A brand that sells toys online needs a small caged quadcopter with a two-stick remote, for children from eight years old who fly indoors. They will hit walls, curtains and furniture, land upside down and grab the aircraft while it runs. Anything that breaks in the post or in the first week comes back as a return, so the set must stand up to parcel handling and clumsy first flights. Packed or left upside down, the aircraft mustn't switch itself on. It should notice a wall on any of its four sides. A child recharges it several times a day from the brand's USB Micro-B lead. The remote runs on ordinary household cells.

Toy rules apply: a battery compartment opens only with a tool, and any screw in its cover stays with the cover.

The maker moulds and assembles small plastic toys. Assembly is by hand, and moving side parts in a mould are accepted only where nothing simpler works.

| Need | Target or limit |
|---|---|
| Volume | 200,000 sets a year |
| Aircraft size | at most 150 x 150 x 50 mm |
| Remote size | at most 125 x 85 x 65 mm |
| Mass | aircraft 65 g, remote with cells 140 g at most |
| Aircraft supply | 3.7 V nominal |
| Hover on one charge | 0.09 h |
| Full thrust | at least 1.5 times the aircraft's weight |
| Push on top of the standing aircraft | 20 N |
| Push down on a stick | 30 N |
| Fall onto a hard floor | 1 m |
| Guarding | no 8 mm fingertip reaches a blade from above or from the side |
| Pull of the charging plug | up to 25 N |

## Design

**What a crash and a child ask for**

At 57 g, my estimate with leads, a 1 m fall brings 0.057 x 9.81 x 1 = 0.56 J. That is little energy, but it can arrive on any corner. The 20 N push puts 5 N on each of four feet, or nearly all of it on one if it lands on a grille. Lift needs 0.14 N per rotor in hover, and 1.5 times that at full throttle. The frame is therefore sized by handling and crashes, and its mass has to stay low for flight.

**Rings that guard and hold the aircraft together**

Open rotors with a thin bumper hoop would be lightest, but leave the blades open to fingers from above. Clip-on guards add four joints exactly where walls hit. I make the guard part of the frame: four ducts of 48.6 mm bore, each under a domed grille of twelve spokes and two rings. An inner ring of 15.6 mm mean diameter would leave 14.6 mm open over the hub, enough for a fingertip. I make it 8 mm, which with bars 1 mm wide leaves 8 - 1 = 7 mm.

The rotors stand 51.5 mm from the centre on the diagonals. The rings are 59.4 mm across, so the aircraft measures 132 mm each way. Neighbouring rings leave 72.8 - 59.4 = 13.4 mm between them, room for a sensor barrel 7.4 mm wide that ends well inside the rings' outer line.

A 55 mm propeller would just fit in 150 mm. For the same thrust it turns at (45/55)² = 0.67 of the speed, but needs 1.22 times the torque. The motor's extra copper loss eats the gain, and the frame grows heavier. I keep 45 mm, with 1.8 mm between tip and duct.

**Four brushed motors without gears**

Brushless motors would last longer, but four of them need 24 power switches instead of four. I choose 7 x 16 mm coreless brushed motors with the propeller pressed straight onto the 0.8 mm shaft.

I estimate 0.71 mN m at 27,400 rpm in hover, and 1.27 mN m at 36,700 rpm at full throttle. The motor runs at 55,000 rpm unloaded on 3.7 V and has 0.6 ohm. At full throttle its back voltage is 3.7 x 36,700/55,000 = 2.5 V. The 2.1 A it draws takes another 1.3 V, so the cell's 3.7 V is just used up. That is 7.8 W into a 4 W motor, so full throttle is for bursts only. The controller has no time limit for them yet and needs one, worked out from the motor's heating. The motor's own two bushes carry the propeller.

In hover each motor takes 1.25 A at about 2.6 V. Four of them draw 13 W, or 3.5 A from the cell. Hovering for 0.09 h uses 0.315 Ah, 83% of a 380 mAh cell. At full throttle the motors draw 8.4 A, inside the cell's 25C (9.5 A). The plug's 9 A is too close to an estimate to count as shown: the current has to be measured, and capped if need be.

**Splitting the frame at the rotors**

The propeller sits between the grille and the motor's struts, so one moulding can't hold both. Separate grilles would mean four more pieces to fix. I split the frame once. The upper frame has ducts, grilles and barrels; the lower frame has the floor, struts and motor cups. Each strut ends in a 7.8 mm tab that fills an 8.2 mm notch in the duct wall.

Both are polypropylene, which is tough and light. With 5 N at a foot shared by three struts, an outer strut sees 1.67 N x 20 mm = 33 N mm at its root. The section there is about 1.3 x 4.5 mm, which gives some 9 MPa, against about 30 MPa at yield. With 20 N on one foot it is 36 MPa, so the outer struts must be thickened.

Fourteen 1.4 mm screws join the halves. Two stand beside the charging socket, because the plug pulls the board and the 0.8 mm floor downward. If these two took all 25 N, the nearer one would carry 25 x 11/16.6 = 17 N on 3.2 mm of thread.

Each motor is pressed between five crush ribs, whose crests lie on a 6.8 mm circle, and a cap snaps over it. The feet are soft thermoplastic elastomer, held by a bead behind a lip in the cup.

**Cell below, button above**

Motors and feet already lift the floor to 28.8 mm. The 8 x 20 x 38 mm lithium cell hangs under it in a tray that ends 18 mm above the ground. Above the board, the cell would push the canopy past 45 mm, higher than the grilles, and an upturned aircraft would stand on its power button. As it is, the crown lies at 43.5 mm and the grilles reach about 43.95 mm.

The button sits on a sprung tongue cut into the ABS canopy. It has 0.2 mm free travel and 0.25 mm in the switch. A shelf in the canopy stops the disc after some 0.7 mm, which limits the tongue's bending. The switch reaches its own end first, at 0.45 mm, so it takes a hard push alone until something gives by another 0.25 mm. A stop that acted sooner would keep the switch from closing. Either the button's stem must be made springy, so that the shelf takes the rest of the push, or the switch be shown to bear 20 N.

The cell is charged in place through a socket under the body, so a child needn't open the tray.

**Seeing four walls with two receivers**

An infrared emitter looks out through each barrel. Two receivers under the floor, each aimed between two barrels, cover all four sides. Polypropylene doesn't glue well, so the white ABS sleeve in the barrel is glued to the emitter's own black sleeve, with the barrel's wall trapped between them.

**A remote that stays light**

Four AA cells weigh about 92 g and would take the remote to nearly 180 g. Two AAA cells give 3.0 V, below the 3.3 V rail. Three AAA cells give 4.5 V at 34.5 g. Their springs have a rate of 1.65 N/mm and are squeezed 2.5 to 3.7 mm by cells 43.3 to 44.5 mm long: 4 to 6 N.

The sticks are bought 16 mm modules on the remote's board. Four screws hold the board up to the top shell. A 30 N push on one stick acts 13 mm outside the nearer pair of screws. At worst that pair takes 30 x (1 + 13/14) = 58 N, light work for two 2.2 mm screws with 4.9 mm of thread each. The board, 1.6 mm thick and some 35 mm wide there less its screw holes, bends at 30 x 13 = 390 N mm, or about 26 MPa, which FR4 carries easily.

**Shapes that leave the mould**

At 200,000 a year every plastic piece is injection moulded, with 0.7 degrees of draft on most walls. Only the upper frame and the stick caps need slides: four for the barrels' bores, two for each cap's waist. The motor caps' windows run out at the top, so they need none. Contacts are stamped and nickel-plated, springs coiled, and the barometer's foam ring die cut. Motors, switches, sockets, screws and brass inserts are bought.

**Leads, assembly and repair**

Motor leads leave through a slot in the cup, run in a channel under the inner strut, and come up through the floor to plug into the board. Emitters and cell plug in too.

Motors and caps go into the lower frame first, then the board, motor plugs and propellers. The upper frame follows with its emitters fitted, then its screws, the emitter plugs, canopy, feet, cell and tray. In the remote, keys and slider drop into the top shell before the board; the bottom shell closes it with five screws.

A cell is changed with one screw. A propeller or motor needs the canopy off and fourteen screws out, which is the price of the fixed cage.

**Check against the brief**

- Volume: moulds and bought parts suit 200,000 a year in kind; output not costed, nor shown until mould cavities and assembly hours are worked out.
- Aircraft size: met, 132 x 132 x 44 mm.
- Remote size: met, about 112 x 76 x 56 mm.
- Mass: estimated at 57 g and 120 g, inside both limits, though 7 g over the set's nominal 170 g; to be weighed.
- Supply: met, one 3.7 V cell.
- Hover: to be tested; 0.09 h takes 83% of the cell and leaves little for an aged one. At 80% of its capacity it gives 0.304 Ah and falls short: the cell must grow, or the buyer say whether the time is for a new cell only.
- Thrust: to be tested; an estimated 0.96 N is 1.7 times the weight, before the cell's sag, which has to be worked out.
- 20 N on top: the struts hold a central push at 9 MPa; missed on one grille, at 36 MPa, until they are thicker; grilles, canopy, power switch, button shelf and the joint between the frames are to be tested.
- 30 N on a stick: board and screws hold; the bought module and the shell are to be tested.
- 1 m fall: to be tested on feet, rings and grilles, and on the remote.
- Parcel: not shown; packaging that keeps off the power button has yet to be designed and drop-tested.
- Guarding: met for a level finger from the side, which the duct's lip holds at 37.1 mm; missed from above and from below. The 7 mm opening over each hub keeps an 8 mm fingertip well above the propeller. The slanting gaps over the duct's lip are about 7.3 mm wide, and there a round fingertip sinks in to 36.1 mm above the ground, while the blade tips reach 36.6 mm. Before release the grille's outer ring has to grow from 35.2 to 40 mm mean diameter. That narrows the slanting gaps to about 5 mm, keeps the fingertip some 0.9 mm off the blades and leaves 7.2 mm between the spokes inside the ring. How far the grilles give under a pressing finger is to be tested. The rotors are open from below, between the struts, where a child may grab the running aircraft. Before release the lower frame needs bars there that keep out an 8 mm fingertip; their spacing, and what they cost in thrust and mass, have to be worked out.
- Charging pull: the frame screws hold 25 N; the floor and the socket's solder joints are to be tested.
- Recharging: 0.315 Ah at 0.28 A takes at least 1.1 h, so several charges fit in a day; socket wear is to be tested.
- Battery covers: met. Each has one M2 screw, kept by a 1.65 mm lip under its 2 mm thread.
- Upside down: clear on a flat surface by only about 0.45 mm; carpet is to be tested.
- Wall sensing: to be tested, on dark surfaces above all.
- There is no wired motor stop. The controller cuts the motors on a stall or lost signal, so that rests on firmware. A hung controller could leave the motors running, so the flight board has a watchdog outside the controller. The four motor signals pass through a logic chip that a timer chip holds open. Each pass of the flight program restarts the timer; after 0.1 s without a pulse it shuts the logic chip, and all four motors stop. That is to be tested with the controller halted.

The model doesn't have the wider outer rings in the grilles, the finger bars under the rotors or the thicker outer struts yet.

design.py (build123d, millimetres) builds the pieces and their assembly, and ends with product, the parts list, where each made piece names the folder of its shop programs. Its other words: bodies: what moves as one, the first standing still; joins: how the copies of a body hold; joints: a tree, each at 0 in the pose drawn; followers: pushed along until they touch; cables: drawn only; order: each copy with the way it comes from, and how far; show: about six seconds of the product at work; set: formed after fitting; limbs: a latch, tab or flap that bends as part of its piece; yearly: how many are made in a year; spec: the ratings, loads, sizes and flows of such a product; turn: leaves its place by turning; drives: what moves each axis; balances: it walks, flies, swims or balances. Part 1 of 3:

FILE: design.py
"""Caged toy quadcopter and its two-stick remote. Each is drawn with +y ahead and z above the floor."""
import functools
import math

from build123d import *


DRAFT = 0.7
HEADING = 135
REMOTE_AT = (-101.6, 102)

# Ducts and upper frame
ARM = 51.5
DUCT_ANGLES = (45, 135, 225, 315)  # front right, front left, rear left, rear right
DUCT_XY = ARM * math.cos(math.radians(45))
WALL = 0.85
BORE_R, DUCT_WALL_R, CROWN_R, RING_R = 24.3, 25.3, 25.4, 29.7
FLOOR_Z, SKIRT_Z, BELT_Z, LIP_Z, DECK_Z = 28.8, 31, 33.2, 36.3, 37.1
NOTCH_TOP, NOTCH_BELT, DUCT_TAPER = 37.6, 39.2, 0.14
SPOKES, BAR_W, GRILLE_RINGS = 12, 1, (4, 17.6)  # the inner ring keeps fingers off the hub
GRILLE_TOP, GRILLE_CROWN_R, BAR_H = 44.05, 75, 1.3
BARREL_R, BARREL_FLAT, BARREL_ROOT, BARREL_END = 3.7, 4.8, 36.2, 43.2
SLEEVE_D, SLEEVE_ROOT = 5.4, 37.2
LED_D, LED_FLANGE_D, LED_FLANGE, LED_LEG = 3, 3.8, 1, 4
HOOD_T, HOOD_END, HOOD_TAIL = 0.15, BARREL_END - 1, 3.2  # the black sleeve round each emitter
HOOD_D, EMITTER_Y = LED_D + 2 * HOOD_T, BARREL_ROOT - HOOD_T - LED_FLANGE
PLAY, GLUE_GAP = 0.2, 0.06  # between moulded pieces, and in a glued seat
STRUT_ANGLES = (60, 180, 300)  # from the outward direction
TAB_W, TAB_TOP, LUG_W, LUG_Z, RING_SCREW_R = 7.8, 31.9, 4, 31, 26.9
BODY_SCREW_OUT, BODY_SCREW_SIDES = 30, (8.3, -8.3)  # a pair at the front, at the rear, and by the charging socket, where it takes the plug's pull
BODY_SCREWS = [*[(x, y) for y in (BODY_SCREW_OUT, -BODY_SCREW_OUT) for x in BODY_SCREW_SIDES], *[(-BODY_SCREW_OUT, y) for y in BODY_SCREW_SIDES]]
PILOT_D, CLEAR_D, BOSS_D = 1.1, 1.6, 3.2  # for 1.4 mm screws

# Both battery covers: a necked M2 screw is driven once through a lip that is narrower than its thread, and stays there; it runs in a brass insert
CAPTIVE_D, CAPTIVE_PITCH, CAPTIVE_L, CAPTIVE_THREAD, CAPTIVE_NECK_D = 2, 0.4, 7, 3, 1.5
CAPTIVE_LIP, CAPTIVE_LIP_D, CAPTIVE_ROOM_D, CAPTIVE_BOSS_D = 1, 1.65, 2.4, 4.8
CAPTIVE_BOSS_H = CAPTIVE_LIP + CAPTIVE_THREAD + PLAY  # the undone thread draws back into it
BRASS_D, BRASS_L, BRASS_BOSS_D = 3, 3, 6

# Canopy: rows of z, waist, lobe tip, half the lobe's width, corner radius
LEDGE_Z, CANOPY_TOP, CANOPY_CROWN_R, CANOPY_WALL = 36.1, 43.5, 150, 1
CANOPY_ROWS = [(LEDGE_Z, 22.4, 33.8, 4, 3), (38.8, 21.3, 32.8, 3.6, 2.6), (41.2, 19.4, 31.2, 3, 2.2), (43.7, 15.6, 28.2, 2.4, 1.8)]
BUTTON_HOLE_D, TONGUE_SLOT, TONGUE_W, TONGUE_ROOT = 11.4, 0.8, 6.4, -7
TONGUE_T, TONGUE_KNEE = (0.85, 0.65, 0.95), -3.9  # thick at its root, at the knee from which it lies level, and round the button's socket
BUTTON_D, BUTTON_TOP, BUTTON_DISH = 9.8, CANOPY_TOP, 0.2  # the disc takes in the tongue's thin rim
BUTTON_Z, BUTTON_RIM_Z, BUTTON_HUB_D, BUTTON_SOCKET_Z = 42.1, 42.55, 4.6, 39.9  # its underside is a shallow cone round a flat shoulder
BUTTON_STEM_D, BUTTON_GAP = 3, 0.2  # the stem ends this far above the switch
BUTTON_STOP_Z, BUTTON_STOP_TILT, BUTTON_STOP_T = 41.65, 7, 0.9  # the shelf on which the disc lands after 0.7 mm
SETTING_ROOM = 0.3  # over the trim keys' flanges and before the shoulder buttons' ears, for the tolerances between shell and switch
SPINE_W, SPINE = 5.4, [(29.7, 40.1), (30.3, 40.42), (32.2, 40.05, 1), (33.35, 38.4), (34.15, LEDGE_Z), (33.2, LEDGE_Z), (32.3, 38.4), (31.2, 39.6)]
LOBE_PANEL, LOBE_PANEL_DEPTH = [(22, -3.2), (29.4, -1.5), (29.4, 1.5), (22, 3.2)], 0.15
HOOK_TURN, HOOK_W, HOOK_T, HOOK_BARB, CATCH_Z, HOOK_TIP_Z = 10.5, 4, 0.9, 0.55, 31.1, 29.85
HOOK_BACK = math.tan(math.radians(30))  # slope of a barb's back, 60 degrees to the pull
HOOK_CREST_Z = CATCH_Z - (HOOK_BARB - 0.1) * HOOK_BACK
PLUG_NOTCH_W, PLUG_NOTCH_R, PLUG_WINDOW_L = 4.8, 22.2, 3.2  # room for a motor's plug in the ledge and the floor

# Motors, cups, caps, feet
MOTOR_D, MOTOR_L, MOTOR_BOSS_H, SHAFT_D, SHAFT_L, MOTOR_Z = 7, 16, 0.4, 0.8, 4.5, 16.3  # coreless 716
SEAT_RIBS, SEAT_RIB_W, SEAT_RIB_TOP, MOTOR_PRESS = 5, 0.5, 24, 0.2  # crush ribs, whose crests lie this much under the can's diameter
CUP_Z, CUP_TOP, CUP_R, CUP_FOOT_R, CUP_TAIL_D = 10, 25.3, 4.5, 4.1, 6.1
BARB_Z, BARB_W, BARB_R = 22.5, 3.4, 5.05
CAP_TOP, CAP_HOLE_D, LOOP_IN, LOOP_Z, LOOP_W, LOOP_R, WINDOW_W, WINDOW_Z = 33.1, 4.8, 4.7, 21.1, 6, 5.5, 2.8, 26.6
FOOT_R, FLANGE_R, FLANGE_Z = 2.95, 4.5, 8.2
FOOT_PRESS, FOOT_BEAD, FOOT_BEAD_Z, FOOT_TOP = 0.25, 0.5, 11.3, 15.9  # a bead on the foot's plug lies behind a lip in the cup
FOOT_NOTCH_W, FOOT_NOTCH_Z, FOOT_KEY_W = 1.6, 12.9, 1  # a notch passes the motor's leads, and a key in the cup's slot turns it toward them
STRUT_ROOT, STRUT_END = 3.9, 24.7
STRUT_TOP, STRUT_WIDEST = (23.6, TAB_TOP - 0.05), (22.6, LUG_Z + 0.1)  # at root and end
OUTER_STRUT, INNER_STRUT = (1.3, 19.1), (2.8, 13)  # width, underside at the root
CHANNEL_W, CHANNEL_ROOF = 1, (20.5, LUG_Z + 0.05)

# Propeller: rows of radius, half chord, fall from leading to trailing edge
HUB_BORE_D, HUB_PRESS, HUB_VENT_D = 0.96, 0.08, 0.5  # three flats in the bore lie this much under the shaft's diameter
HUB_D, HUB_Z, HUB_TOP, BLADE_Z = 4.2, 33.3, 39, 36
BLADE_ROWS = [(1, 1.5, 2.3), (3.5, 2.3, 2.5), (6, 2.95, 2.55), (8.5, 3.45, 2.5), (11, 3.75, 2.35), (13.5, 3.9, 2.15),
              (16, 3.85, 1.85), (18, 3.55, 1.55), (19.7, 3.05, 1.25), (21, 2.35, 0.9), (22, 1.45, 0.5), (22.5, 0.6, 0.2)]
BLADE_T, BLADE_EDGE, CAMBER = 0.85, 0.5, 0.05  # thick enough to fill
VEINS = [((3.5, 0.2), (21.3, 0.1)), ((5, -0.5), (13, -2.8)), ((10, -0.5), (16.5, -2.9)), ((14.5, -0.5), (19.3, -2.2)), ((13, 0.6), (16, 2.9))]
BLADE_ANGLES = (-3, -70, -15, 89)

# Floor, flight board and battery
FLOOR_T, FLOOR_REACH = 0.8, 36
BOARD_Z, BOARD_T, BOARD_R, BOARD_TAIL, BOARD_LEFT, BOARD_RIGHT, BOARD_WING, BOARD_WING_REAR = 31.6, 0.8, 18, -24.4, -23.5, 19, 11.2, -6.5
BOARD_TOP = BOARD_Z + BOARD_T
CELL_SOCKET_Y, CELL_PITCH, CELL_HOLE = -21, 2, 1.1  # BT2.0, two poles
USB_AT, USB_SIZE, USB_MOUTH = (-20.6, 2.7), (3, 8, 4.9), (1.85, 6.9, 3.5)  # USB Micro-B, upright
USB_LEGS = [(-1.075, -2.8, 1.2), (-1.075, 2.8, 1.2), (1.075, 0, 1.6)]  # x, y, length of the slot
BOARD_SCREWS = [(14.5, -6), *[(x, CELL_SOCKET_Y) for x in (-5.4, 5.4)], *[(USB_AT[0], USB_AT[1] + y) for y in (-6.4, 6.4)]]  # one on each side of both sockets
BOARD_PEGS, PEG_D = [(6, 14.5), (-6, -14.5)], 1.4
SOCKET_PIN_R, SOCKET_PITCH, SOCKET_HOLE = 13.2, 1.25, 0.5  # PicoBlade 53048, two poles
SOCKET_W, SOCKET_BACK, SOCKET_FRONT, SOCKET_H, PLUG_END = 4.25, 1.05, 4.45, 3.5, 5.6
PLUG_W, PLUG_TIP, PLUG_LOW, PLUG_HIGH = 3.3, 1.4, 0.55, 2.95
CELL_PLUG, CELL_PLUG_TIP, CELL_PLUG_END, CELL_SOCKET_H, CELL_SOCKET_WALL, CELL_GRIP = (4.8, 3.4), -1, -8.5, 5, 0.55, 1.2
RECEIVER_AT, RECEIVER_W, RECEIVER_T, RECEIVER_L, RECEIVER_LENS_D, RECEIVER_LENS_Z, RECEIVER_HOLE = (15.6, 6.6), 6, 3.4, 10, 4, -7.2, 0.8
BAROMETER_AT, FOAM_D, FOAM_HOLE_D, FOAM_T, FOAM_SQUEEZE = (0, 7.5), 9.6, 3.5, 2, 0.3
BUTTON_SWING = 3.6  # degrees that the tongue bends to work the switch
ANTENNA_AT, ANTENNA_D, ANTENNA_HOLE = (-4.6, 11), 0.6, 0.8
POWER_SWITCH_BODY, POWER_SWITCH_H, POWER_PLUNGER_D, KEY_TRAVEL = 1.8, 2.5, 2.2, 0.25
CELL_RIB_X, CELL_RIB_L, DOOR_GUIDE_Y, DOOR_GUIDE_L, CELL_STOP_X = 5, 28, 13, 6, 8.4
CELL_SIZE, CELL_Y, CELL_SWELL, CELL_PLAY, CELL_RAMP = (20, 38, 8), 3, 0.4, 0.4, 1.5  # pouch size 802035 with its protection board
CELL_BOARD_L, CELL_BOARD_H, CELL_LEAD_D, CELL_LEAD_X = 3, 5.2, 1.1, 7.95
DOOR_W, DOOR_REAR, DOOR_Z, DOOR_WALL, DOOR_SCREW_Y, DOOR_TONGUE_W, DOOR_EAR_W = 23, -25, 18, 1, -28.3, 8, 7
DOOR_FRONT = CELL_Y + CELL_SIZE[1] / 2 + CELL_PLAY + DOOR_WALL + 0.1
CELL_Z = DOOR_Z + DOOR_WALL

# Remote skin: rows of seam x, y, crown x, y and fullness, from the nose round the right side to the rear
SEAM_Z, SEAM_GAP, SHELL_TOP, SHELL_WALL, PANEL_Z = 18.2, 0.3, 33.4, 2, 34.3
TOP_ROWS = [(0, 24, 0, 19, 3.2), (10, 24.2, 10, 19.3, 3.2), (17, 25.4, 16.8, 20.4, 3.2), (22.5, 26.6, 22, 21, 3.2), (29.5, 24.6, 27.6, 19.7, 3.1), (37, 20.4, 33.6, 16.2, 3),
            (43.4, 14.5, 38.8, 11.3, 2.9), (48.5, 6.6, 42, 4.3, 2.7), (52.5, -4.5, 42.6, -3.5, 2.55), (55.2, -17, 41, -10.5, 2.35), (55.9, -29, 38.5, -15, 2.25),
            (53.6, -39, 36, -17.6, 2.2), (47.5, -44.5, 33.5, -19, 2.2), (39.5, -43.5, 30.5, -20.2, 2.2), (30.5, -39, 26, -21.3, 2.3),
            (23.2, -32.2, 20.8, -22.4, 2.7), (16.5, -30.1, 15, -23.4, 3), (8, -30.1, 7.6, -23.5, 3), (0, -30.1, 0, -23.5, 3)]
BOTTOM_CROWN = [(0, 12.4, 2), (8, 12.4, 2), (14, 12.3, 2), (19.5, 12.1, 1.95), (24.5, 11.4, 1.9), (28.5, 9.3, 1.9), (32, 5.5, 2), (35, 0.5, 2.15), (37, -5.5, 2.3), (38, -12, 2.4),
                (37.5, -17, 2.45), (36, -20.5, 2.45), (33.5, -22.8, 2.45), (30, -24, 2.45), (25.5, -24.3, 2.45), (20.5, -24.2, 2.4), (15, -24.1, 2.35), (7.6, -24.1, 2.35), (0, -24.1, 2.35)]
STICK_X, PIVOT_Z, STICK_TILT = 23.5, 32, 25
DOME_R, DOME_WALL, DOME_WINDOW, SKIRT_R, SKIRT_RIM, KNOB_D, KNOB_Z, STICK_TOP, STEM_D = 17, 1.5, 19.2, 15, 15, 13.2, 54.2, 56.3, 5.3
LEVER_D, LEVER_FLATS, LEVER_TOP, STICK_SOCKET_Z = 4, 3, 45.5, 39.5
GROOVE_R, GROOVE_Y, GROOVE_W, GROOVE_DEPTH = 22.3, 6.6, 0.6, 0.3
NOSE_TOP, NOSE_Y, NOSE_BACK, NOSE_W, NOSE_SPLAY, NOSE_CORNER, POCKET_Z = 36, 30.7, 14.5, 25.4, 0.86, 2, 26
POCKET = [(10.8, 23.7), (15.2, 18), (11, 15.2)]
INSERT_Z, LOBE_D, LOBE_PITCH, TONGUE_HALF = 24.4, 5.4, 5.6, 9.6
INSERT_BACK, INSERT_FLANGE, INSERT_HALF = NOSE_Y - SHELL_WALL - 0.7, 1, 3.2
SHOULDER_AT, SHOULDER_TURN, SHOULDER_W, SHOULDER_H, SHOULDER_Z, SHOULDER_BACK = (36.4, 20.7), 35, 17.2, 13.4, 19.3, -4.8
SHOULDER_FACE_R, SHOULDER_PROUD, SHOULDER_CORNER, SHOULDER_EAR = 45, 0.9, 3.2, 9.9
SHOULDER_EAR_L, SHOULDER_EAR_T, SHOULDER_EAR_RISE, SHOULDER_RIB_W = 4, 1, 1.1, 1.4
PIMPLE_R, PIMPLES = 0.95, [(4.6 * (column - 1.5), 3.3 * (row - 1)) for column in range(4) for row in range(3)]  # degrees round the face, height
KEY_PAIRS = [(0, -5.8, 90), (32, -22.3, 20)]  # x, y, direction
KEY_L, KEY_W, KEY_TOP, KEY_Z, KEY_SWITCH_OFF = 6.1, 3.7, 35.3, 29, 3.7
SLIDER_Y, SLIDER_L, SLIDER_W, SLIDER_TRAVEL = -18, 15, 8, 2
BEZEL_W, BEZEL_H, KEY_DISH = 0.9, 0.5, 0.5
SLIDER_WINDOW_L, SLIDER_FLANGE_L = SLIDER_L + SLIDER_TRAVEL + 1, 22.5
LAMP_Y, LAMP_Z = 9, PANEL_Z - SHELL_WALL - LED_FLANGE - SETTING_ROOM

# Inside the remote
PCB_Z, PCB_T = 22.4, 1.6
PCB_TOP = PCB_Z + PCB_T
PCB_SCREWS = [(7.3, 9.5), (-7.3, 9.5), (16.5, -21), (-16.5, -21)]
SHELL_SCREWS = [(0, 19), (44.6, -4), (-44.6, -4), (44, -31), (-44, -31)]
SHELL_BOSS_ROOTS = (POCKET_Z - 0.5, 31.8, 31.8, 30.6, 30.6)
BIG_PILOT_D, BIG_CLEAR_D, BIG_BOSS_D = 1.75, 2.5, 4.6  # for 2.2 mm screws
PCB_SOCKET_AT, PCB_ANTENNA_AT = (-10, -14.5), (9.7, -5.8)
PIN_HOLE, PIN_PITCH = 1, 2.54
BUZZER_AT, BUZZER_PITCH, SOUND_HOLE_D, SOUND_RING_R = (-34.5, -18.6), 7.6, 2, 3.2
STICK_POT_PINS = [*[(8.73, y) for y in (-2.5, 0, 2.5)], *[(x, -8.73) for x in (-2.5, 0, 2.5)]]  # Alps RKJXV pattern
STICK_SWITCH_PINS, STICK_FRAME_PINS = [(x, y) for x in (-10.25, -5.75) for y in (-3.25, 3.25)], [(x, y) for x in (-5, 5) for y in (-6.325, 6.325)]
STICK_HOLES = [(STICK_POT_PINS, PIN_HOLE), (STICK_SWITCH_PINS, 1.2), (STICK_FRAME_PINS, 1.5)]
SHOULDER_SWITCH_W, SHOULDER_BRACKET = 7.5, 3  # C&K PTS645VL39: its contacts lie 3.85 behind the plunger's tip, its legs 2.5 further
SHOULDER_PINS, SHOULDER_LEGS = [(x, SHOULDER_BACK - 3.85) for x in (-2.25, 2.25)], [(x, SHOULDER_BACK - 6.35) for x in (-3.5, 3.5)]
SHOULDER_HOLES = [(SHOULDER_PINS, PIN_HOLE), (SHOULDER_LEGS, 1.3)]
PIN_PLAY, PIN_L = 0.3, PCB_T + 1.2
AAA_D, AAA_L, AAA_PITCH, AAA_Y, AAA_Z = 10.3, 44.3, 11, -6, 7.2  # IEC R03, which may be 43.3 to 44.5 long
BAY_L, BAY_W, BAY_TOP, BAY_WALL, COVER_T, COVER_SCREW_X, COVER_WELL = 50, 33.6, 12.8, 1.5, 1.5, 31.5, 1.9
NAIL_AT, NAIL_NOTCH = (27.2, AAA_Y - 10), (3, 8, 2.3)
CONTACT_T, CONTACT_W, CONTACT_Z, CONTACT_TOP, CONTACT_X = 0.4, 9, 3.2, BAY_TOP - PLAY, -BAY_L / 2 + PLAY
CONTACT_TAB_W, CONTACT_TAB_L, CONTACT_BEND_R, CONTACT_BEND_Z, SOLDER_HOLE_D, SOLDER_HOLE_OUT = 2.6, 2.8, 0.2, BAY_TOP + BAY_WALL - 0.05, 0.8, 1.8
CONTACT_FACE = -CONTACT_X - CONTACT_T
SPRING_D, SPRING_WIRE, SPRING_COILS, SPRING_FREE, SPRING_L = 5.5, 0.5, 3, 8, round(2 * CONTACT_FACE - AAA_L, 2)  # 4 to 6 N on any such cell
SWITCH_H, PLUNGER_D, PLUNGER_TOP, SHOULDER_SWITCH_Z, SLIDE_SWITCH_H, SLIDE_KNOB = 3.5, 3.5, KEY_Z - PCB_TOP, PCB_Z - 4, 3.5, 1.5


def polar(r, angle):
    return r * math.cos(math.radians(angle)), r * math.sin(math.radians(angle))


def lean(height):
    """What a drafted wall moves over that height."""
    return abs(height) * math.tan(math.radians(DRAFT))


def both_sides(points):
    """A closed outline from its right half."""
    return [*points, *[(-p[0], *p[1:]) for p in reversed(points) if p[0]]]


def outline(points):
    """A face from corners (x, y) or (x, y, corner radius)."""
    face = Face(Wire.make_polygon([(p[0], p[1]) for p in points]))
    for x, y, radius in (p for p in points if len(p) > 2):
        face = face.fillet_2d(radius, [face.vertices().sort_by_distance((x, y, 0))[0]])
    return face if face.normal_at().Z > 0 else -face


def turned(*points):
    """A body of revolution about Z from corners (r, z) or (r, z, corner radius)."""
    with BuildPart() as body:
        revolve(Plane.XZ * outline(points), Axis.Z)
    return body.part


def post(d, root, tip):
    """A round post that is d across at z = root and narrows by the draft toward z = tip."""
    return turned((0, root), (d / 2, root), (d / 2 - lean(tip - root), tip), (0, tip))


def rod(d, z0, z1):
    return turned((0, z0), (d / 2, z0), (d / 2, z1), (0, z1))


def pad(w, l, root, tip, radius=0.0, draft=DRAFT):
    """A rectangular pad that is w by l at z = root and narrows by the draft toward z = tip."""
    with BuildPart() as body:
        with BuildSketch(Plane.XY.offset(root)):
            RectangleRounded(w, l, radius) if radius else Rectangle(w, l)
        extrude(amount=abs(tip - root), dir=(0, 0, tip - root), taper=draft if tip > root else 0)
        if tip < root and draft:
            return pad(w, l, root, 2 * root - tip, radius, draft).mirror(Plane.XY.offset(root))
    return body.part


def brick(x0, x1, y0, y1, z0, z1):
    return Solid.make_box(x1 - x0, y1 - y0, z1 - z0, Plane((x0, y0, z0)))


def prism(points, z0, z1):
    return Solid.extrude(Pos(0, 0, z0) * outline(points), (0, 0, z1 - z0))


def across(points, width):
    """An outline in x and z, drawn out evenly to both sides of y = 0."""
    return Solid.extrude(Plane.XZ.offset(-width / 2) * outline(points), (0, -width, 0))


def tapered(*levels):
    """A faceted body through levels (z, corners)."""
    return Solid.make_loft([Wire.make_polygon([(x, y, z) for x, y in corners]) for z, corners in levels], ruled=True)


DUCTS = [Rot(0, 0, angle) * Pos(ARM, 0) for angle in DUCT_ANGLES]
PORTS = [Rot(0, 0, 90 * k) for k in range(4)]  # front, left, rear, right; each looks along its +y
ALONG_BARREL = Pos(0, 0, BELT_Z) * Rot(-90, 0, 0)
RECEIVERS = [Rot(0, 0, half) * Pos(*RECEIVER_AT) * Rot(0, 0, 45) for half in (0, 180)]  # each looks along its +x, halfway between two barrels
RING_SCREWS = [duct * Rot(0, 0, angle) * Pos(RING_SCREW_R, 0) for duct in DUCTS for angle in STRUT_ANGLES[::2]]


# ---------------------------------------------------------------- aircraft


def clover(z, r, notch):
    """Four arcs of radius r round the ducts, blended by hollow arcs that pass `notch` from the centre."""
    d = notch - DUCT_XY
    blend = (DUCT_XY**2 + d * d - r * r) / (2 * (r - d))
    centre = Vector(DUCT_XY, DUCT_XY, z)
    touch = centre + (Vector(0, notch + blend, z) - centre).normalized() * r
    hollow = Edge.make_three_point_arc(touch, (0, notch, z), (-touch.X, touch.Y, z))
    ring = Edge.make_three_point_arc((touch.Y, touch.X, z), (*polar(ARM + r, 45), z), touch)
    return Wire([edge.rotate(Axis.Z, 90 * k) for k in range(4) for edge in (ring, hollow)])


def frame_skin():
    """The rounded outside of the four ducts and the webs between them."""
    rows = []
    for angle in (-25, -12, 2, 16, 30, 44, 58, 71, 82):
        out, up = polar(1, angle)
        rise = (BELT_Z - SKIRT_Z) / polar(1, 25)[1] if angle < 0 else (DECK_Z - BELT_Z) / polar(1, 82)[1]
        rows.append(clover(BELT_Z + rise * up, CROWN_R + (RING_R - CROWN_R) * out, NOTCH_TOP + (NOTCH_BELT - NOTCH_TOP) * out))
    return Solid.make_loft(rows)


def frame_room(grow=0.0):
    """The hollow under the frame's skin, open downward."""
    rows = [(SKIRT_Z - 1, 28.6, 38.35), (34, 28.53, 38.28), (35, 28.1, 38.1), (35.7, 27.3, 37.85), (DECK_Z - WALL, 25.8, 37.3)]
    return Solid.make_loft([clover(z + grow, r + grow, notch + grow) for z, r, notch in rows], ruled=True)


def star(z, waist, tip, half, corner, grow=0.0):
    """The canopy's outline: four hollow sides between four rounded lobes."""
    waist, tip, half = waist + grow, tip + grow, half + 0.7 * grow
    side = Edge.make_three_point_arc((tip, half), polar(waist, 45), (half, tip))
    end = Edge.make_line((half, tip), (-half, tip))
    face = Face(Wire([edge.rotate(Axis.Z, 90 * k) for k in range(4) for edge in (side, end)]))
    return face.fillet_2d(corner + 0.8 * grow, face.vertices()).outer_wire().translate((0, 0, z))


def seat(z, grow):
    """The canopy's rim, grown outward, at that height."""
    return star(z, *CANOPY_ROWS[0][1:], grow)


def hook_places():
    """The canopy's hooks, on its rim, each looking outward along its +x."""
    _, waist, tip, half, _ = CANOPY_ROWS[0]
    radius = Edge.make_three_point_arc((tip, half), polar(waist, 45), (half, tip)).radius
    return [Rot(0, 0, angle) * Pos(waist + radius, 0) * Rot(0, 0, way * HOOK_TURN) * Pos(-radius, 0) for angle, way in zip(DUCT_ANGLES, (-1, 1, -1, 1))]


HOOKS = hook_places()


def grille_height(r):
    """The top of the domed grille, at that radius."""
    return GRILLE_TOP - GRILLE_CROWN_R + math.sqrt(GRILLE_CROWN_R**2 - r * r)


def spoke():
    """A spoke along +x, that bends down onto the duct's lip."""
    def arc(end, drop):
        return ThreePointArc(*[(r, grille_height(r) - drop) for r in (GRILLE_RINGS[0], GRILLE_RINGS[1], end)])
    with BuildPart() as bar:
        with BuildSketch(Plane.XZ) as profile:
            with BuildLine():
                top, under = arc(CROWN_R - 0.3, 0.08), arc(BORE_R - 0.3, BAR_H - 0.08)
                add([top, under])
                Polyline(top @ 1, (CROWN_R - 0.1, LIP_Z + 0.3), (BORE_R + 0.4, LIP_Z - 0.7), (BORE_R - 0.15, LIP_Z - 0.2), under @ 1)
                Line(top @ 0, under @ 0)
            make_face()
            fillet(profile.vertices().sort_by_distance(top @ 1)[0], 1.3)
            fillet(profile.vertices().sort_by_distance(under @ 1)[0], 0.5)
        extrude(amount=BAR_W / 2, both=True)
    return bar.part


def duct():
    """A duct's wall with its rounded inlet lip, and the grille of twelve spokes and two rings that grows from it."""
    wall_top = DECK_Z - 0.02
    with BuildPart() as body:
        add(turned((BORE_R + DUCT_TAPER, FLOOR_Z), (DUCT_WALL_R - DUCT_TAPER, FLOOR_Z), (DUCT_WALL_R, LIP_Z - 0.3), (CROWN_R + 0.05, LIP_Z + 0.1),
                   (CROWN_R + 0.05, wall_top), (BORE_R, wall_top, 0.7)))
        with Locations([Rot(0, 0, angle) for angle in STRUT_ANGLES]):
            add(tab_notch(), mode=Mode.SUBTRACT)
        with PolarLocations(0, SPOKES, start_angle=180 / SPOKES):
            add(spoke())
        for r in GRILLE_RINGS:
            inner, outer = r - BAR_W / 2, r + BAR_W / 2
            add(turned((inner, grille_height(inner) - BAR_H), (outer, grille_height(outer) - BAR_H), (outer, grille_height(outer), 0.35), (inner, grille_height(inner), 0.35)))
    return body.part


def barrel():
    """A sensor barrel along +y: round below, flat on top, chamfered at its mouth."""
    def section(y, less):
        r, top, flat = BARREL_R - less, DECK_Z - less, (BARREL_FLAT - less) / 2
        belly = Edge.make_three_point_arc((-r, y, BELT_Z), (0, y, BELT_Z - r), (r, y, BELT_Z))
        roof = Wire.make_polygon([(r, y, BELT_Z), (r - 0.2, y, 35), (flat, y, top), (-flat, y, top), (0.2 - r, y, 35), (-r, y, BELT_Z)], close=False)
        return Face(Wire([belly, *roof.edges()]))
    with BuildPart() as body:
        extrude(section(BARREL_ROOT - 0.2, 0), amount=BARREL_END - BARREL_ROOT - 0.3, dir=(0, 1, 0))
        loft([section(BARREL_END - 0.5, 0), section(BARREL_END, 0.4)], ruled=True)
        web = Pos(0, BARREL_ROOT + 2) * across(both_sides([(BARREL_R + lean(DECK_Z - BELT_Z), DECK_Z), (BARREL_R, BELT_Z)]), 6)
        add(web & frame_room(WALL / 2))  # fills the corner under the skin
        with Locations((0, BARREL_ROOT + 10)):
            add(pad(20, 20.1, DECK_Z + 1, FLOOR_Z), mode=Mode.INTERSECT)
    return body.part


def barrel_bore():
    """The seat of an emitter sleeve, with its lead-in, and the hole for the emitter in the wall behind it."""
    r, hole = (SLEEVE_D + PLAY) / 2, (HOOD_D + PLAY) / 2
    return ALONG_BARREL * turned((0, BARREL_ROOT - 0.4), (hole, BARREL_ROOT - 0.4), (hole, SLEEVE_ROOT), (r - lean(BARREL_END - SLEEVE_ROOT), SLEEVE_ROOT),
                                 (r, BARREL_END - 0.3), (r + 0.3, BARREL_END), (0, BARREL_END))


def ring_boss():
    """A screw boss that fills the hollow of the ring."""
    with BuildPart() as boss:
        add(post(3.9, DECK_Z, TAB_TOP))
        add(across([(-3, TAB_TOP), (3, TAB_TOP), (3, 33.9), (0.9, 36), (-0.6, 36.6), (-3, 36.6)], 5), mode=Mode.INTERSECT)
        add(pilot(PILOT_D, TAB_TOP, 35.6), mode=Mode.SUBTRACT)
    return boss.part


def canopy_ledge():
    """The sunken ledge that carries the canopy, with a notch for each motor's plug, a groove over each emitter, a catch for each hook and six screw bosses."""
    with BuildPart() as ledge:
        extrude(Face(seat(LEDGE_Z - WALL, 2.7)), amount=WALL + 0.5, dir=(0, 0, 1))
        extrude(Face(seat(LEDGE_Z - 2, -1.3)), amount=3, dir=(0, 0, 1), mode=Mode.SUBTRACT)
        with PolarLocations(PLUG_NOTCH_R - 2, 4, start_angle=DUCT_ANGLES[0]):
            add(pad(4, PLUG_NOTCH_W, LEDGE_Z - 2, DECK_Z, draft=0), mode=Mode.SUBTRACT)
        with Locations(PORTS):
            add(brick(-1.2, 1.2, BARREL_ROOT - 5, BARREL_ROOT - 0.2, BELT_Z, BELT_Z + LED_FLANGE_D / 2 + HOOD_T + PLAY), mode=Mode.SUBTRACT)
        with Locations(HOOKS):
            add(across([(0, LEDGE_Z - 0.2), (0.1, CATCH_Z), (1.05, CATCH_Z), (1.12, LEDGE_Z - 0.2)], HOOK_W + 0.8))
            add(across([(-2, CATCH_Z - 1), (0.21, CATCH_Z - 1), (0.15, DECK_Z), (-2, DECK_Z)], HOOK_W + 1.4), mode=Mode.SUBTRACT)
        with Locations(BODY_SCREWS):
            add(post(BOSS_D, LEDGE_Z + 0.4, FLOOR_Z + FLOOR_T))
            add(pilot(PILOT_D, FLOOR_Z + FLOOR_T, LEDGE_Z - 1), mode=Mode.SUBTRACT)
    return ledge.part


def canopy_recess(grow=0.0):
    return Solid.make_loft([seat(LEDGE_Z - grow, 1.1 + grow), seat(LEDGE_Z + 0.4 - grow, 1.3 + grow), seat(DECK_Z + 0.1, 2.6 + grow)], ruled=True)


@functools.cache
def make_upper_frame():
    one_barrel, one_duct = barrel(), duct()
    with BuildPart() as frame:
        add(frame_skin())
        add(frame_room(), mode=Mode.SUBTRACT)
        add([canopy_ledge(), *[port * one_barrel for port in PORTS]])
        add([canopy_recess(), *[port * barrel_bore() for port in PORTS]], mode=Mode.SUBTRACT)
        with Locations(DUCTS):
            add(rod(2 * DUCT_WALL_R - 0.1, LIP_Z - 1, DECK_Z + 1), mode=Mode.SUBTRACT)
        with Locations(RING_SCREWS):
            add(ring_boss())
        with Locations(DUCTS):
            add(one_duct)
    return frame.part


def tab_notch():
    """The notch in a duct's wall that a strut's tab fills."""
    return Pos(BORE_R + 0.2, 0) * pad(2.4, TAB_W + 0.4, FLOOR_Z - 0.5, TAB_TOP)


def pilot(d, mouth, floor):
    """A hole for a thread-forming screw or a stem, with a lead-in at its mouth; a deep one has draft."""
    way, taper = math.copysign(0.25, floor - mouth), lean(floor - mouth) / 2 if abs(floor - mouth) > 5 else 0
    return turned((0, mouth), (d / 2 + 0.25, mouth), (d / 2 + taper / 2, mouth + way), (d / 2 - 1.5 * taper, floor), (0, floor))


def strut(width, underside):
    """A strut along +x that rises from the cup to the duct wall, with a ridged top."""
    sections = []
    for x, top, widest, low in zip((STRUT_ROOT, STRUT_END), STRUT_TOP, STRUT_WIDEST, (underside, FLOOR_Z + 0.05)):
        half = [(width / 2 - 0.45 * (width > 2) - 0.2, top), (width / 2, widest), (width / 2 - lean(widest - low), low)]
        sections.append(Wire.make_polygon([(x, y, z) for y, z in both_sides(half)]))
    return Solid.make_loft(sections, ruled=True)


def channel():
    """The slot for the motor leads: through the cup's wall, under the inner strut and through its tab."""
    rise = (CHANNEL_ROOF[1] - CHANNEL_ROOF[0]) / (STRUT_END - STRUT_ROOT)
    sections = []
    for x, roof in ((2.2, CHANNEL_ROOF[0] - 1.7 * rise), (STRUT_END, CHANNEL_ROOF[1]), (STRUT_END + 2.8, CHANNEL_ROOF[1])):
        sections.append(Wire.make_polygon([(x, y, z) for y, z in both_sides([(CHANNEL_W / 2, roof), (CHANNEL_W / 2 + 0.2, roof - 11)])]))
    return Solid.make_loft(sections, ruled=True)


def cup_tail():
    """The bore under the motor, which passes its plug, with a lip at its mouth for the foot's bead."""
    r, lip = CUP_TAIL_D / 2, CUP_TAIL_D / 2 - FOOT_BEAD
    return turned((0, CUP_Z), (lip + 0.3, CUP_Z), (lip, CUP_Z + 0.3), (lip + 0.02, FOOT_BEAD_Z - FOOT_BEAD), (r, FOOT_BEAD_Z), (r + 0.13, MOTOR_Z), (0, MOTOR_Z))


def motor_seat():
    """A drafted bore whose straight ribs grip the can."""
    r = MOTOR_D / 2
    with BuildPart() as seat_room:
        add(turned((0, MOTOR_Z), (r + 0.04, MOTOR_Z), (r + 0.18, CUP_TOP - 0.3), (r + 0.33, CUP_TOP), (0, CUP_TOP)))
        levels = [(MOTOR_Z, 0, SEAT_RIB_W), (SEAT_RIB_TOP - 1.5, 0, SEAT_RIB_W - 0.3), (SEAT_RIB_TOP, 0.35, SEAT_RIB_W - 0.3)]
        with PolarLocations(r - MOTOR_PRESS / 2, SEAT_RIBS):
            add(tapered(*[(z, [(x, w / 2), (x, -w / 2), (x + 0.5, -w / 2 - 0.5), (x + 0.5, w / 2 + 0.5)]) for z, x, w in levels]), mode=Mode.SUBTRACT)
    return seat_room.part


def spider():
    """One motor cup on its three struts; +x points away from the body."""
    with BuildPart() as body:
        add(turned((0, CUP_Z), (CUP_FOOT_R, CUP_Z), (CUP_R, BARB_Z + 0.15), (CUP_R - 0.05, CUP_TOP), (0, CUP_TOP)))
        with BuildPart(mode=Mode.PRIVATE) as barb:
            add(turned((4, BARB_Z), (BARB_R, BARB_Z), (BARB_R, BARB_Z + 0.4), (CUP_R - 0.2, CUP_TOP - 0.3), (4, CUP_TOP - 0.3)))
            add(brick(0, 6, -BARB_W / 2, BARB_W / 2, CUP_Z, CUP_TOP), mode=Mode.INTERSECT)
        with PolarLocations(0, 3):
            add(barb.part)
        with BuildPart(mode=Mode.PRIVATE) as tab:
            add(turned((BORE_R + 0.08, FLOOR_Z), (DUCT_WALL_R - 0.1, FLOOR_Z), (DUCT_WALL_R - 0.1, TAB_TOP), (BORE_R + 0.08, TAB_TOP)))
            add(brick(0, RING_R, -TAB_W / 2, TAB_W / 2, FLOOR_Z, TAB_TOP), mode=Mode.INTERSECT)
        for angle in STRUT_ANGLES:
            with Locations(Rot(0, 0, angle)):
                add(strut(*(INNER_STRUT if angle == 180 else OUTER_STRUT)))
                add(tab.part)
        # screw lugs behind the two outer tabs
        with Locations([Rot(0, 0, angle) for angle in STRUT_ANGLES[::2]]):
            add(prism([(STRUT_END, -LUG_W / 2), (28.4, -LUG_W / 2, 1.2), (28.4, LUG_W / 2, 1.2), (STRUT_END, LUG_W / 2)], LUG_Z, TAB_TOP))
            with Locations((RING_SCREW_R, 0)):
                add(rod(CLEAR_D, LUG_Z, TAB_TOP), mode=Mode.SUBTRACT)
        add(motor_seat(), mode=Mode.SUBTRACT)
        add(cup_tail(), mode=Mode.SUBTRACT)
    return body.part


def door_keeper_window():
    """The pocket for the door's tongue, open through the floor."""
    return brick(-DOOR_TONGUE_W / 2 - PLAY, DOOR_TONGUE_W / 2 + PLAY, DOOR_FRONT + PLAY, DOOR_FRONT + 2.2, FLOOR_Z - DOOR_WALL - PLAY, FLOOR_Z + FLOOR_T)


@functools.cache
def make_lower_frame():
    top = FLOOR_Z + FLOOR_T
    with BuildPart() as frame:
        # floor between the ducts, with a window behind each inner strut through which its motor's plug comes up
        with BuildSketch(Plane.XY.offset(FLOOR_Z)):
            Rectangle(2 * FLOOR_REACH, 2 * FLOOR_REACH)
            with Locations(DUCTS):
                Circle(DUCT_WALL_R + 0.1, mode=Mode.SUBTRACT)
                with Locations((-DUCT_WALL_R, 0)):
                    Rectangle(1.8, TAB_W - 0.6)
                with Locations((-STRUT_END - 2.6 - PLUG_WINDOW_L / 2, 0)):
                    RectangleRounded(PLUG_WINDOW_L, PLUG_NOTCH_W, 0.4, mode=Mode.SUBTRACT)
        extrude(amount=FLOOR_T)
        with Locations(PORTS):
            add(brick(-7, 7, FLOOR_REACH - FLOOR_T, FLOOR_REACH, FLOOR_Z, SKIRT_Z - 0.1))
        with Locations(DUCTS):
            add(spider())
            add(Rot(0, 0, 180) * channel(), mode=Mode.SUBTRACT)
        with Locations(BODY_SCREWS):
            add(rod(CLEAR_D, FLOOR_Z, top), mode=Mode.SUBTRACT)
        # posts and pegs under the flight board, one of them under its power switch, and the bead that squeezes the barometer's foam
        add(post(2.4, top, BOARD_Z))
        with Locations(BAROMETER_AT):
            bead = BOARD_Z - FOAM_T * (1 - FOAM_SQUEEZE)
            add(turned((FOAM_D / 2 - 2.2, top), (FOAM_D / 2 - 0.6, top), (FOAM_D / 2 - 0.8, bead), (FOAM_D / 2 - 2, bead)))
        with Locations(BOARD_SCREWS):
            add(post(BOSS_D, top, BOARD_Z))
            add(post(BOSS_D, FLOOR_Z, FLOOR_Z - 1.8))
            add(pilot(PILOT_D, BOARD_Z, FLOOR_Z - 1), mode=Mode.SUBTRACT)
        with Locations(BOARD_PEGS):
            add(post(2.4, top, BOARD_Z))
            add(turned((0, BOARD_Z), (PEG_D / 2, BOARD_Z), (PEG_D / 2, BOARD_TOP + 0.2), (PEG_D / 2 - 0.3, BOARD_TOP + 0.5), (0, BOARD_TOP + 0.5)))
        # ribs that guide the door and keep the cell in its tray, with room to swell
        cell_top = CELL_Z + CELL_SIZE[2] + CELL_SWELL
        with Locations((CELL_RIB_X, CELL_Y), (-CELL_RIB_X, CELL_Y)):
            add(pad(FLOOR_T, CELL_RIB_L, FLOOR_Z, cell_top))
        with GridLocations(DOOR_W + FLOOR_T + 2 * PLAY, 2 * DOOR_GUIDE_Y, 2, 2):
            add(pad(FLOOR_T, DOOR_GUIDE_L, FLOOR_Z, cell_top))
        # keeper for the door's tongue and boss for its screw's insert
        add(brick(-DOOR_TONGUE_W / 2 - 1, DOOR_TONGUE_W / 2 + 1, DOOR_FRONT + PLAY, DOOR_FRONT + 3, FLOOR_Z - 2 * DOOR_WALL - PLAY, FLOOR_Z))
        add(door_keeper_window(), mode=Mode.SUBTRACT)
        with Locations((0, DOOR_SCREW_Y)):
            add(post(BRASS_BOSS_D, top, FLOOR_Z + BRASS_L + PLAY))
            add(pilot(BRASS_D, FLOOR_Z, FLOOR_Z + BRASS_L + PLAY), mode=Mode.SUBTRACT)
        # windows for the two infrared receivers, a collar round the charging socket, and the opening for the cell's socket
        with Locations(RECEIVERS):
            with Locations((RECEIVER_LENS_D / 4, 0)):
                add(pad(RECEIVER_T + RECEIVER_LENS_D / 2 + 2 * PLAY, RECEIVER_W + 2 * PLAY, FLOOR_Z, top, draft=0), mode=Mode.SUBTRACT)
        with Locations(USB_AT):
            w, l = (size + 2 * PLAY for size in USB_SIZE[:2])
            add(pad(w + 2 * WALL, l + 2 * WALL, FLOOR_Z, BOARD_Z - USB_SIZE[2] + PLAY, 0.8))
            add(pad(w, l, BOARD_Z - USB_SIZE[2], top, draft=0), mode=Mode.SUBTRACT)
        with Locations((0, CELL_SOCKET_Y)):
            add(pad(*[size + 2 * CELL_SOCKET_WALL + 4 * PLAY for size in CELL_PLUG], FLOOR_Z, top, 0.5, 0), mode=Mode.SUBTRACT)
    return frame.part


def cap_window():
    """A window in the cap's side, open toward the top so that the mould needs no slide."""
    with BuildPart() as cutter:
        half = WINDOW_W / 2
        extrude(Plane.YZ.offset(3.2) * outline(both_sides([(half + lean(8), CAP_TOP + 1), (half, WINDOW_Z, 1.1)])), amount=3, dir=(1, 0, 0))
    return cutter.part


@functools.cache
def make_motor_cap():
    bore, roof = (MOTOR_D + PLAY) / 2, MOTOR_Z + MOTOR_L
    with BuildPart() as cap:
        add(turned((CAP_HOLE_D / 2, roof), (bore, roof), (bore + lean(roof - CUP_TOP), CUP_TOP + 0.3), (bore + 0.3, CUP_TOP),
                   (LOOP_IN, CUP_TOP), (LOOP_IN - lean(CAP_TOP - CUP_TOP), CAP_TOP, 0.6), (CAP_HOLE_D / 2, CAP_TOP)))
        # three snap loops between the struts
        with BuildPart(mode=Mode.PRIVATE) as loop:
            add(turned((LOOP_IN + 0.25, LOOP_Z), (LOOP_R, LOOP_Z), (LOOP_R - 0.1, CUP_TOP + 0.7), (4.4, 28.6), (4.4, CUP_TOP), (LOOP_IN, CUP_TOP), (LOOP_IN, LOOP_Z + 0.7)))
            extrude(Plane.YZ * outline(both_sides([(LOOP_W / 2 - 0.1, 29), (LOOP_W / 2, LOOP_Z - 0.1, 1)])), amount=7, dir=(1, 0, 0), mode=Mode.INTERSECT)
            with Locations((LOOP_IN, 0)):
                add(pad(6, BARB_W + 0.65, CAP_TOP, BARB_Z - PLAY), mode=Mode.SUBTRACT)
        with PolarLocations(0, 3):
            add(loop.part)
        with PolarLocations(0, 3, start_angle=STRUT_ANGLES[0]):
            add(cap_window(), mode=Mode.SUBTRACT)
    return cap.part


@functools.cache
def make_foot():
    bead, neck = (CUP_TAIL_D + FOOT_PRESS) / 2, (CUP_TAIL_D + FOOT_PRESS) / 2 - FOOT_BEAD
    with BuildPart() as foot:
        with BuildSketch(Plane.XZ):
            with BuildLine():
                toe = RadiusArc((0, 0), (FOOT_R, FOOT_R), -FOOT_R)
                Polyline(toe @ 1, (FOOT_R + 0.1, FLANGE_Z - 0.4), (FLANGE_R - 0.3, FLANGE_Z), (FLANGE_R, FLANGE_Z + 0.4), (FLANGE_R, CUP_Z), (neck, CUP_Z),
                         (neck, FOOT_BEAD_Z - FOOT_BEAD), (bead, FOOT_BEAD_Z), (bead - lean(FOOT_TOP - FOOT_BEAD_Z), FOOT_TOP - 1.2), (neck - 0.25, FOOT_TOP), (0, FOOT_TOP), toe @ 0)
            make_face()
        revolve(axis=Axis.Z)
        # key, core and the notch for the leads
        with Locations((-FOOT_R, 0)):
            add(pad(2, FOOT_KEY_W, CUP_Z, FOOT_NOTCH_Z - 0.3))
        add(turned((0, FOOT_TOP), (1.6, FOOT_TOP), (1.4, 1.8, 1.2), (0, 1.8)), mode=Mode.SUBTRACT)
        with Locations((-FOOT_R, 0)):
            add(pad(4, FOOT_NOTCH_W, FOOT_TOP, FOOT_NOTCH_Z), mode=Mode.SUBTRACT)
    return foot.part


def camber_line(half, fall, s):
    """A point of the blade's mean line; s runs from -1 at the trailing edge to 1 at the leading edge."""
    return half * s, BLADE_Z + fall * s / 2 + 2 * CAMBER * half * (1 - s * s)


def blade():
    """One twisted blade along +x, for turning anticlockwise, with raised veins on top."""
    sections = []
    for x, half, fall in BLADE_ROWS:
        slant = math.hypot(1, fall / (2 * half))
        skins = []
        for side in (1, -1):
            points = []
            for s in (-1, -0.6, 0, 0.6, 1):
                y, z = camber_line(half, fall, s)
                points.append(Vector(x, y, z + side * slant * (BLADE_T + (BLADE_EDGE - BLADE_T) * s**4) / 2))
            skins.append(points)
        upper, lower = skins
        sections.append(Wire([Edge.make_spline(upper, parameters=range(5)), Edge.make_line(upper[-1], lower[-1]),
                              Edge.make_spline(lower[::-1], parameters=range(5)), Edge.make_line(lower[0], upper[0])]))
    plain = Solid.make_loft(sections)
    with BuildPart() as veins:
        with BuildSketch(Plane.XY.offset(HUB_Z)):
            for start, end in VEINS:
                run = Vector(end) - Vector(start)
                with Locations((Vector(start) + Vector(end)) / 2):
                    Rectangle(run.length, 0.35, rotation=math.degrees(math.atan2(run.Y, run.X)))
        extrude(amount=HUB_TOP - HUB_Z)
        add(plain.translate((0, 0, 0.12)), mode=Mode.INTERSECT)
    return plain + veins.part

@functools.cache
def make_propeller_b():
    shaft_end = MOTOR_Z + MOTOR_L + MOTOR_BOSS_H + SHAFT_L
    with BuildPart() as propeller:
        add(turned((0, HUB_Z), (HUB_D / 2 - 0.05, HUB_Z), (HUB_D / 2, BLADE_Z), (HUB_D / 2 - 0.05, HUB_TOP, 0.5), (1.1, HUB_TOP), (0.9, HUB_TOP - 0.2), (0, HUB_TOP - 0.2)))
        with PolarLocations(0, 2):
            add(blade())
        add(rod(HUB_VENT_D, HUB_Z, HUB_TOP), mode=Mode.SUBTRACT)
        # three flats bite on the shaft, and the bore's end stops the hub clear of the motor
        with BuildSketch(Plane.XY.offset(HUB_Z)):
            Circle(HUB_BORE_D / 2)
            RegularPolygon((SHAFT_D - HUB_PRESS) / 2, 3, major_radius=False, mode=Mode.INTERSECT)
        extrude(amount=shaft_end - HUB_Z, mode=Mode.SUBTRACT)
        add(turned((0, HUB_Z), (0.7, HUB_Z), (0.3, HUB_Z + 0.4), (0, HUB_Z + 0.4)), mode=Mode.SUBTRACT)
    return propeller.part


@functools.cache
def make_propeller_a():
    with BuildPart() as propeller:
        add(make_propeller_b())
        mirror(about=Plane.XZ, mode=Mode.REPLACE)
    return propeller.part


def crown(depth):
    """The ball whose top is the canopy's crown, `depth` under its skin."""
    return Pos(0, 0, CANOPY_TOP - CANOPY_CROWN_R) * Rot(90, 0, 0) * Rot(0, 0, -90) * Solid.make_sphere(CANOPY_CROWN_R - depth)


def canopy_body(wall=0.0):
    rows = [star(z, waist - wall * k * 0.12, tip - wall * k * 0.1, half, corner, -1.1 * wall) for k, (z, waist, tip, half, corner) in enumerate(CANOPY_ROWS)]
    return Solid.make_loft(rows) & crown(wall)


def tongue_plan(grow, z0, z1):
    """The button's tongue from its root to its end, grown sideways."""
    half = TONGUE_W / 2 + grow
    return prism(both_sides([(half, half, 1.5), (half, TONGUE_ROOT)]), z0, z1)


def over_stop(r, depth):
    """A round room above the tilted shelf that stops the button, from `depth` under its face."""
    return rod(2 * r, BUTTON_SOCKET_Z, CANOPY_TOP + 1) & Pos(0, 0, BUTTON_STOP_Z) * Rot(-BUTTON_STOP_TILT, 0, 0) * rod(4 * r, -depth, 5)


def tongue_line(share):
    """A line (y, z) along the tongue, that share of its thickness under its top."""
    root, knee, hub = (top - share * t for top, t in zip((CANOPY_TOP - 0.2, BUTTON_Z, BUTTON_Z), TONGUE_T))
    return [(TONGUE_ROOT, root), (TONGUE_KNEE, knee), (-BUTTON_HUB_D / 2 - 0.2, hub), (TONGUE_W, hub)]


def tongue():
    """A tapered leaf that falls from the canopy's crown to the seat of the button."""
    return Rot(0, 0, 90) * across(tongue_line(0) + tongue_line(1)[::-1], 2 * TONGUE_W) & tongue_plan(0, BUTTON_SOCKET_Z, CANOPY_TOP)


@functools.cache
def make_canopy():
    with BuildPart() as canopy:
        add(canopy_body())
        fillet(canopy.faces().filter_by(GeomType.SPHERE)[0].edges(), 1)
        add(canopy_body(CANOPY_WALL), mode=Mode.SUBTRACT)
        # a shallow panel on each side lobe and a spine down its tip, ridges on the front and rear ones
        with PolarLocations(0, 2):
            add(prism(LOBE_PANEL, LEDGE_Z, CANOPY_TOP) - crown(LOBE_PANEL_DEPTH), mode=Mode.SUBTRACT)
            add(across(SPINE, SPINE_W + 1) & pad(4 * BARREL_ROOT, SPINE_W, LEDGE_Z, CANOPY_TOP))
            add(tapered(*[(z, [(0, 25.5), (3.2, 22.6), (0.5, 30.4), (-0.5, 30.4), (-3.2, 22.6)]) for z in (LEDGE_Z, CANOPY_TOP)]) & crown(-0.2) - crown(0.5))
        add(over_stop(BUTTON_HOLE_D / 2 + BUTTON_STOP_T, BUTTON_STOP_T) - brick(-9, 9, -9, 9, CANOPY_TOP - CANOPY_WALL / 2, CANOPY_TOP + 2))
        add(over_stop(BUTTON_HOLE_D / 2, 0), mode=Mode.SUBTRACT)
        # the tongue in its slot, and under it the button's socket
        add(tongue_plan(TONGUE_SLOT, BUTTON_SOCKET_Z, CANOPY_TOP + 1), mode=Mode.SUBTRACT)
        add(tongue())
        add(post(BUTTON_HUB_D, BUTTON_Z - TONGUE_T[2], BUTTON_SOCKET_Z))
        add(pilot(BUTTON_STEM_D, BUTTON_Z, BUTTON_SOCKET_Z), mode=Mode.SUBTRACT)
        # four hooks, whose barbs slide on gently and need a firm pull to come off
        with BuildPart(mode=Mode.PRIVATE) as hook:
            add(across([(0.02, LEDGE_Z + 0.3), (-0.5, LEDGE_Z + 0.9), (-HOOK_T, LEDGE_Z + 0.3), (0.08 - HOOK_T, HOOK_TIP_Z), (0.1, HOOK_TIP_Z), (0.1 + HOOK_BARB, HOOK_CREST_Z - 0.1),
                        (0.1 + HOOK_BARB, HOOK_CREST_Z), (0.1, HOOK_CREST_Z + HOOK_BARB * HOOK_BACK)], HOOK_W + 1))
            add(pad(4, HOOK_W, LEDGE_Z + 1, HOOK_TIP_Z - 1), mode=Mode.INTERSECT)
        with Locations(HOOKS):
            add(hook.part)
    return canopy.part


@functools.cache
def make_power_button():
    """Glued into the loose canopy's tongue as far as its shoulder, and cured there, away from the switch; it is flush with the crown, and its stem ends just above the plunger."""
    stem, tip, dish = (BUTTON_STEM_D - GLUE_GAP) / 2, BOARD_TOP + POWER_SWITCH_H + BUTTON_GAP, BUTTON_TOP - BUTTON_DISH
    with BuildPart() as button:
        add(turned((0, tip), (1, tip), (1.2, BUTTON_SOCKET_Z - 0.6), (stem, BUTTON_SOCKET_Z), (stem, BUTTON_Z), (BUTTON_HUB_D / 2 - 0.1, BUTTON_Z), (BUTTON_D / 2, BUTTON_RIM_Z),
                   (BUTTON_D / 2 - 0.05, BUTTON_TOP, 0.3), (3.9, BUTTON_TOP), (3.3, dish), (0, dish)))
    return button.part


@functools.cache
def make_emitter_sleeve():
    """Glued to its emitter's hood, whose flange lies behind the barrel's wall: the two hold each other in."""
    r, bore, end = SLEEVE_D / 2, (HOOD_D + GLUE_GAP) / 2, BARREL_END - SLEEVE_ROOT
    with BuildPart() as sleeve:
        add(turned((bore + 0.15, 0), (r - 0.3, 0), (r - lean(end), 0.3), (r, end - 0.2), (r - 0.2, end), (bore + 0.2, end), (bore + lean(end), end - 0.2), (bore, 0.3)))
    return sleeve.part


def captive_bore(seat):
    """The lip that keeps a captive screw, whose head bears at z = seat, and above it the room for its thread."""
    lip, room, end = CAPTIVE_LIP_D / 2, CAPTIVE_ROOM_D / 2, seat + CAPTIVE_BOSS_H
    return turned((0, seat), (lip + 0.2, seat), (lip, seat + 0.2), (lip, seat + CAPTIVE_LIP), (room, seat + CAPTIVE_LIP), (room + lean(end - seat), end), (0, end))


@functools.cache
def make_battery_door():
    """A tray that carries the cell; only its black underside shows."""
    length, middle = DOOR_FRONT - DOOR_REAR, (DOOR_FRONT + DOOR_REAR) / 2
    with BuildPart() as door:
        with Locations((0, middle)):
            add(pad(DOOR_W, length, FLOOR_Z, DOOR_Z, 1.6))
        fillet(door.faces().sort_by(Axis.Z)[0].edges(), 0.9)
        with Locations((0, middle)):
            add(pad(DOOR_W - 2 * DOOR_WALL, length - 2 * DOOR_WALL, FLOOR_Z, DOOR_Z + DOOR_WALL, 0.6), mode=Mode.SUBTRACT)
        # lead-in round the rim, tongue in front, ear for the captive screw behind, ramped stops for the cell
        with Locations((0, middle)):
            add(pad(DOOR_W - DOOR_WALL, length - DOOR_WALL, FLOOR_Z, FLOOR_Z - CELL_RAMP, 1.1, 20), mode=Mode.SUBTRACT)
        add(Rot(0, 0, 90) * across([(DOOR_FRONT - 0.3, FLOOR_Z), (DOOR_FRONT + 1.7, FLOOR_Z), (DOOR_FRONT + 1.7, FLOOR_Z - 0.7), (DOOR_FRONT + 1.3, FLOOR_Z - DOOR_WALL),
                                    (DOOR_FRONT - 0.3, FLOOR_Z - DOOR_WALL)], DOOR_TONGUE_W))
        ear = both_sides([(DOOR_EAR_W / 2, DOOR_REAR + 0.3), (DOOR_EAR_W / 2, DOOR_SCREW_Y - 3, 2.8)])
        extrude(Pos(0, 0, FLOOR_Z - DOOR_WALL) * outline(ear), amount=DOOR_WALL)
        with Locations((0, DOOR_SCREW_Y)):
            add(post(CAPTIVE_BOSS_D, FLOOR_Z, FLOOR_Z - CAPTIVE_BOSS_H))
            add(captive_bore(FLOOR_Z - CAPTIVE_BOSS_H), mode=Mode.SUBTRACT)
        face, top = CELL_Y - CELL_SIZE[1] / 2 - CELL_PLAY, CELL_Z + 2.8
        with BuildPart(mode=Mode.PRIVATE) as stop:
            add(Rot(0, 0, 90) * across([(face, CELL_Z - 0.5), (face - 0.03, top - CELL_RAMP), (face - 0.8, top), (face - 1.2, top), (face - 1.25, CELL_Z - 0.5)], 5))
            add(Pos(0, face) * pad(4.8, 4, CELL_Z - 0.5, top), mode=Mode.INTERSECT)
        with GridLocations(2 * CELL_STOP_X, 0, 2, 1):
            add(stop.part)
    return door.part


SOCKET_ANGLES = (*DUCT_ANGLES, 90, 180, 270, 0)  # motors, then emitters
SOCKETS = [Rot(0, 0, angle) * Pos(SOCKET_PIN_R, 0) for angle in SOCKET_ANGLES]  # each mouth looks along its +x
BOARD_SIDE = BOARD_R * math.tan(math.pi / 8)  # half a side of the octagon, from which a wing for the charging socket and a tail for the cell's socket grow
BOARD_DIAGONAL = BOARD_R + BOARD_SIDE
FLIGHT_BOARD_OUTLINE = [(BOARD_SIDE, -BOARD_R), (BOARD_RIGHT, BOARD_RIGHT - BOARD_DIAGONAL), (BOARD_RIGHT, BOARD_DIAGONAL - BOARD_RIGHT), (BOARD_SIDE, BOARD_R), (-BOARD_SIDE, BOARD_R),
                        (BOARD_WING - BOARD_DIAGONAL, BOARD_WING), (BOARD_LEFT + 1, BOARD_WING), (BOARD_LEFT, BOARD_WING - 1), (BOARD_LEFT, BOARD_WING_REAR + 1),
                        (BOARD_LEFT + 1, BOARD_WING_REAR), (-BOARD_WING_REAR - BOARD_DIAGONAL, BOARD_WING_REAR), (-BOARD_SIDE, -BOARD_R),
                        (-BOARD_SIDE, BOARD_TAIL + 2), (2 - BOARD_SIDE, BOARD_TAIL), (BOARD_SIDE - 2, BOARD_TAIL), (BOARD_SIDE, BOARD_TAIL + 2)]
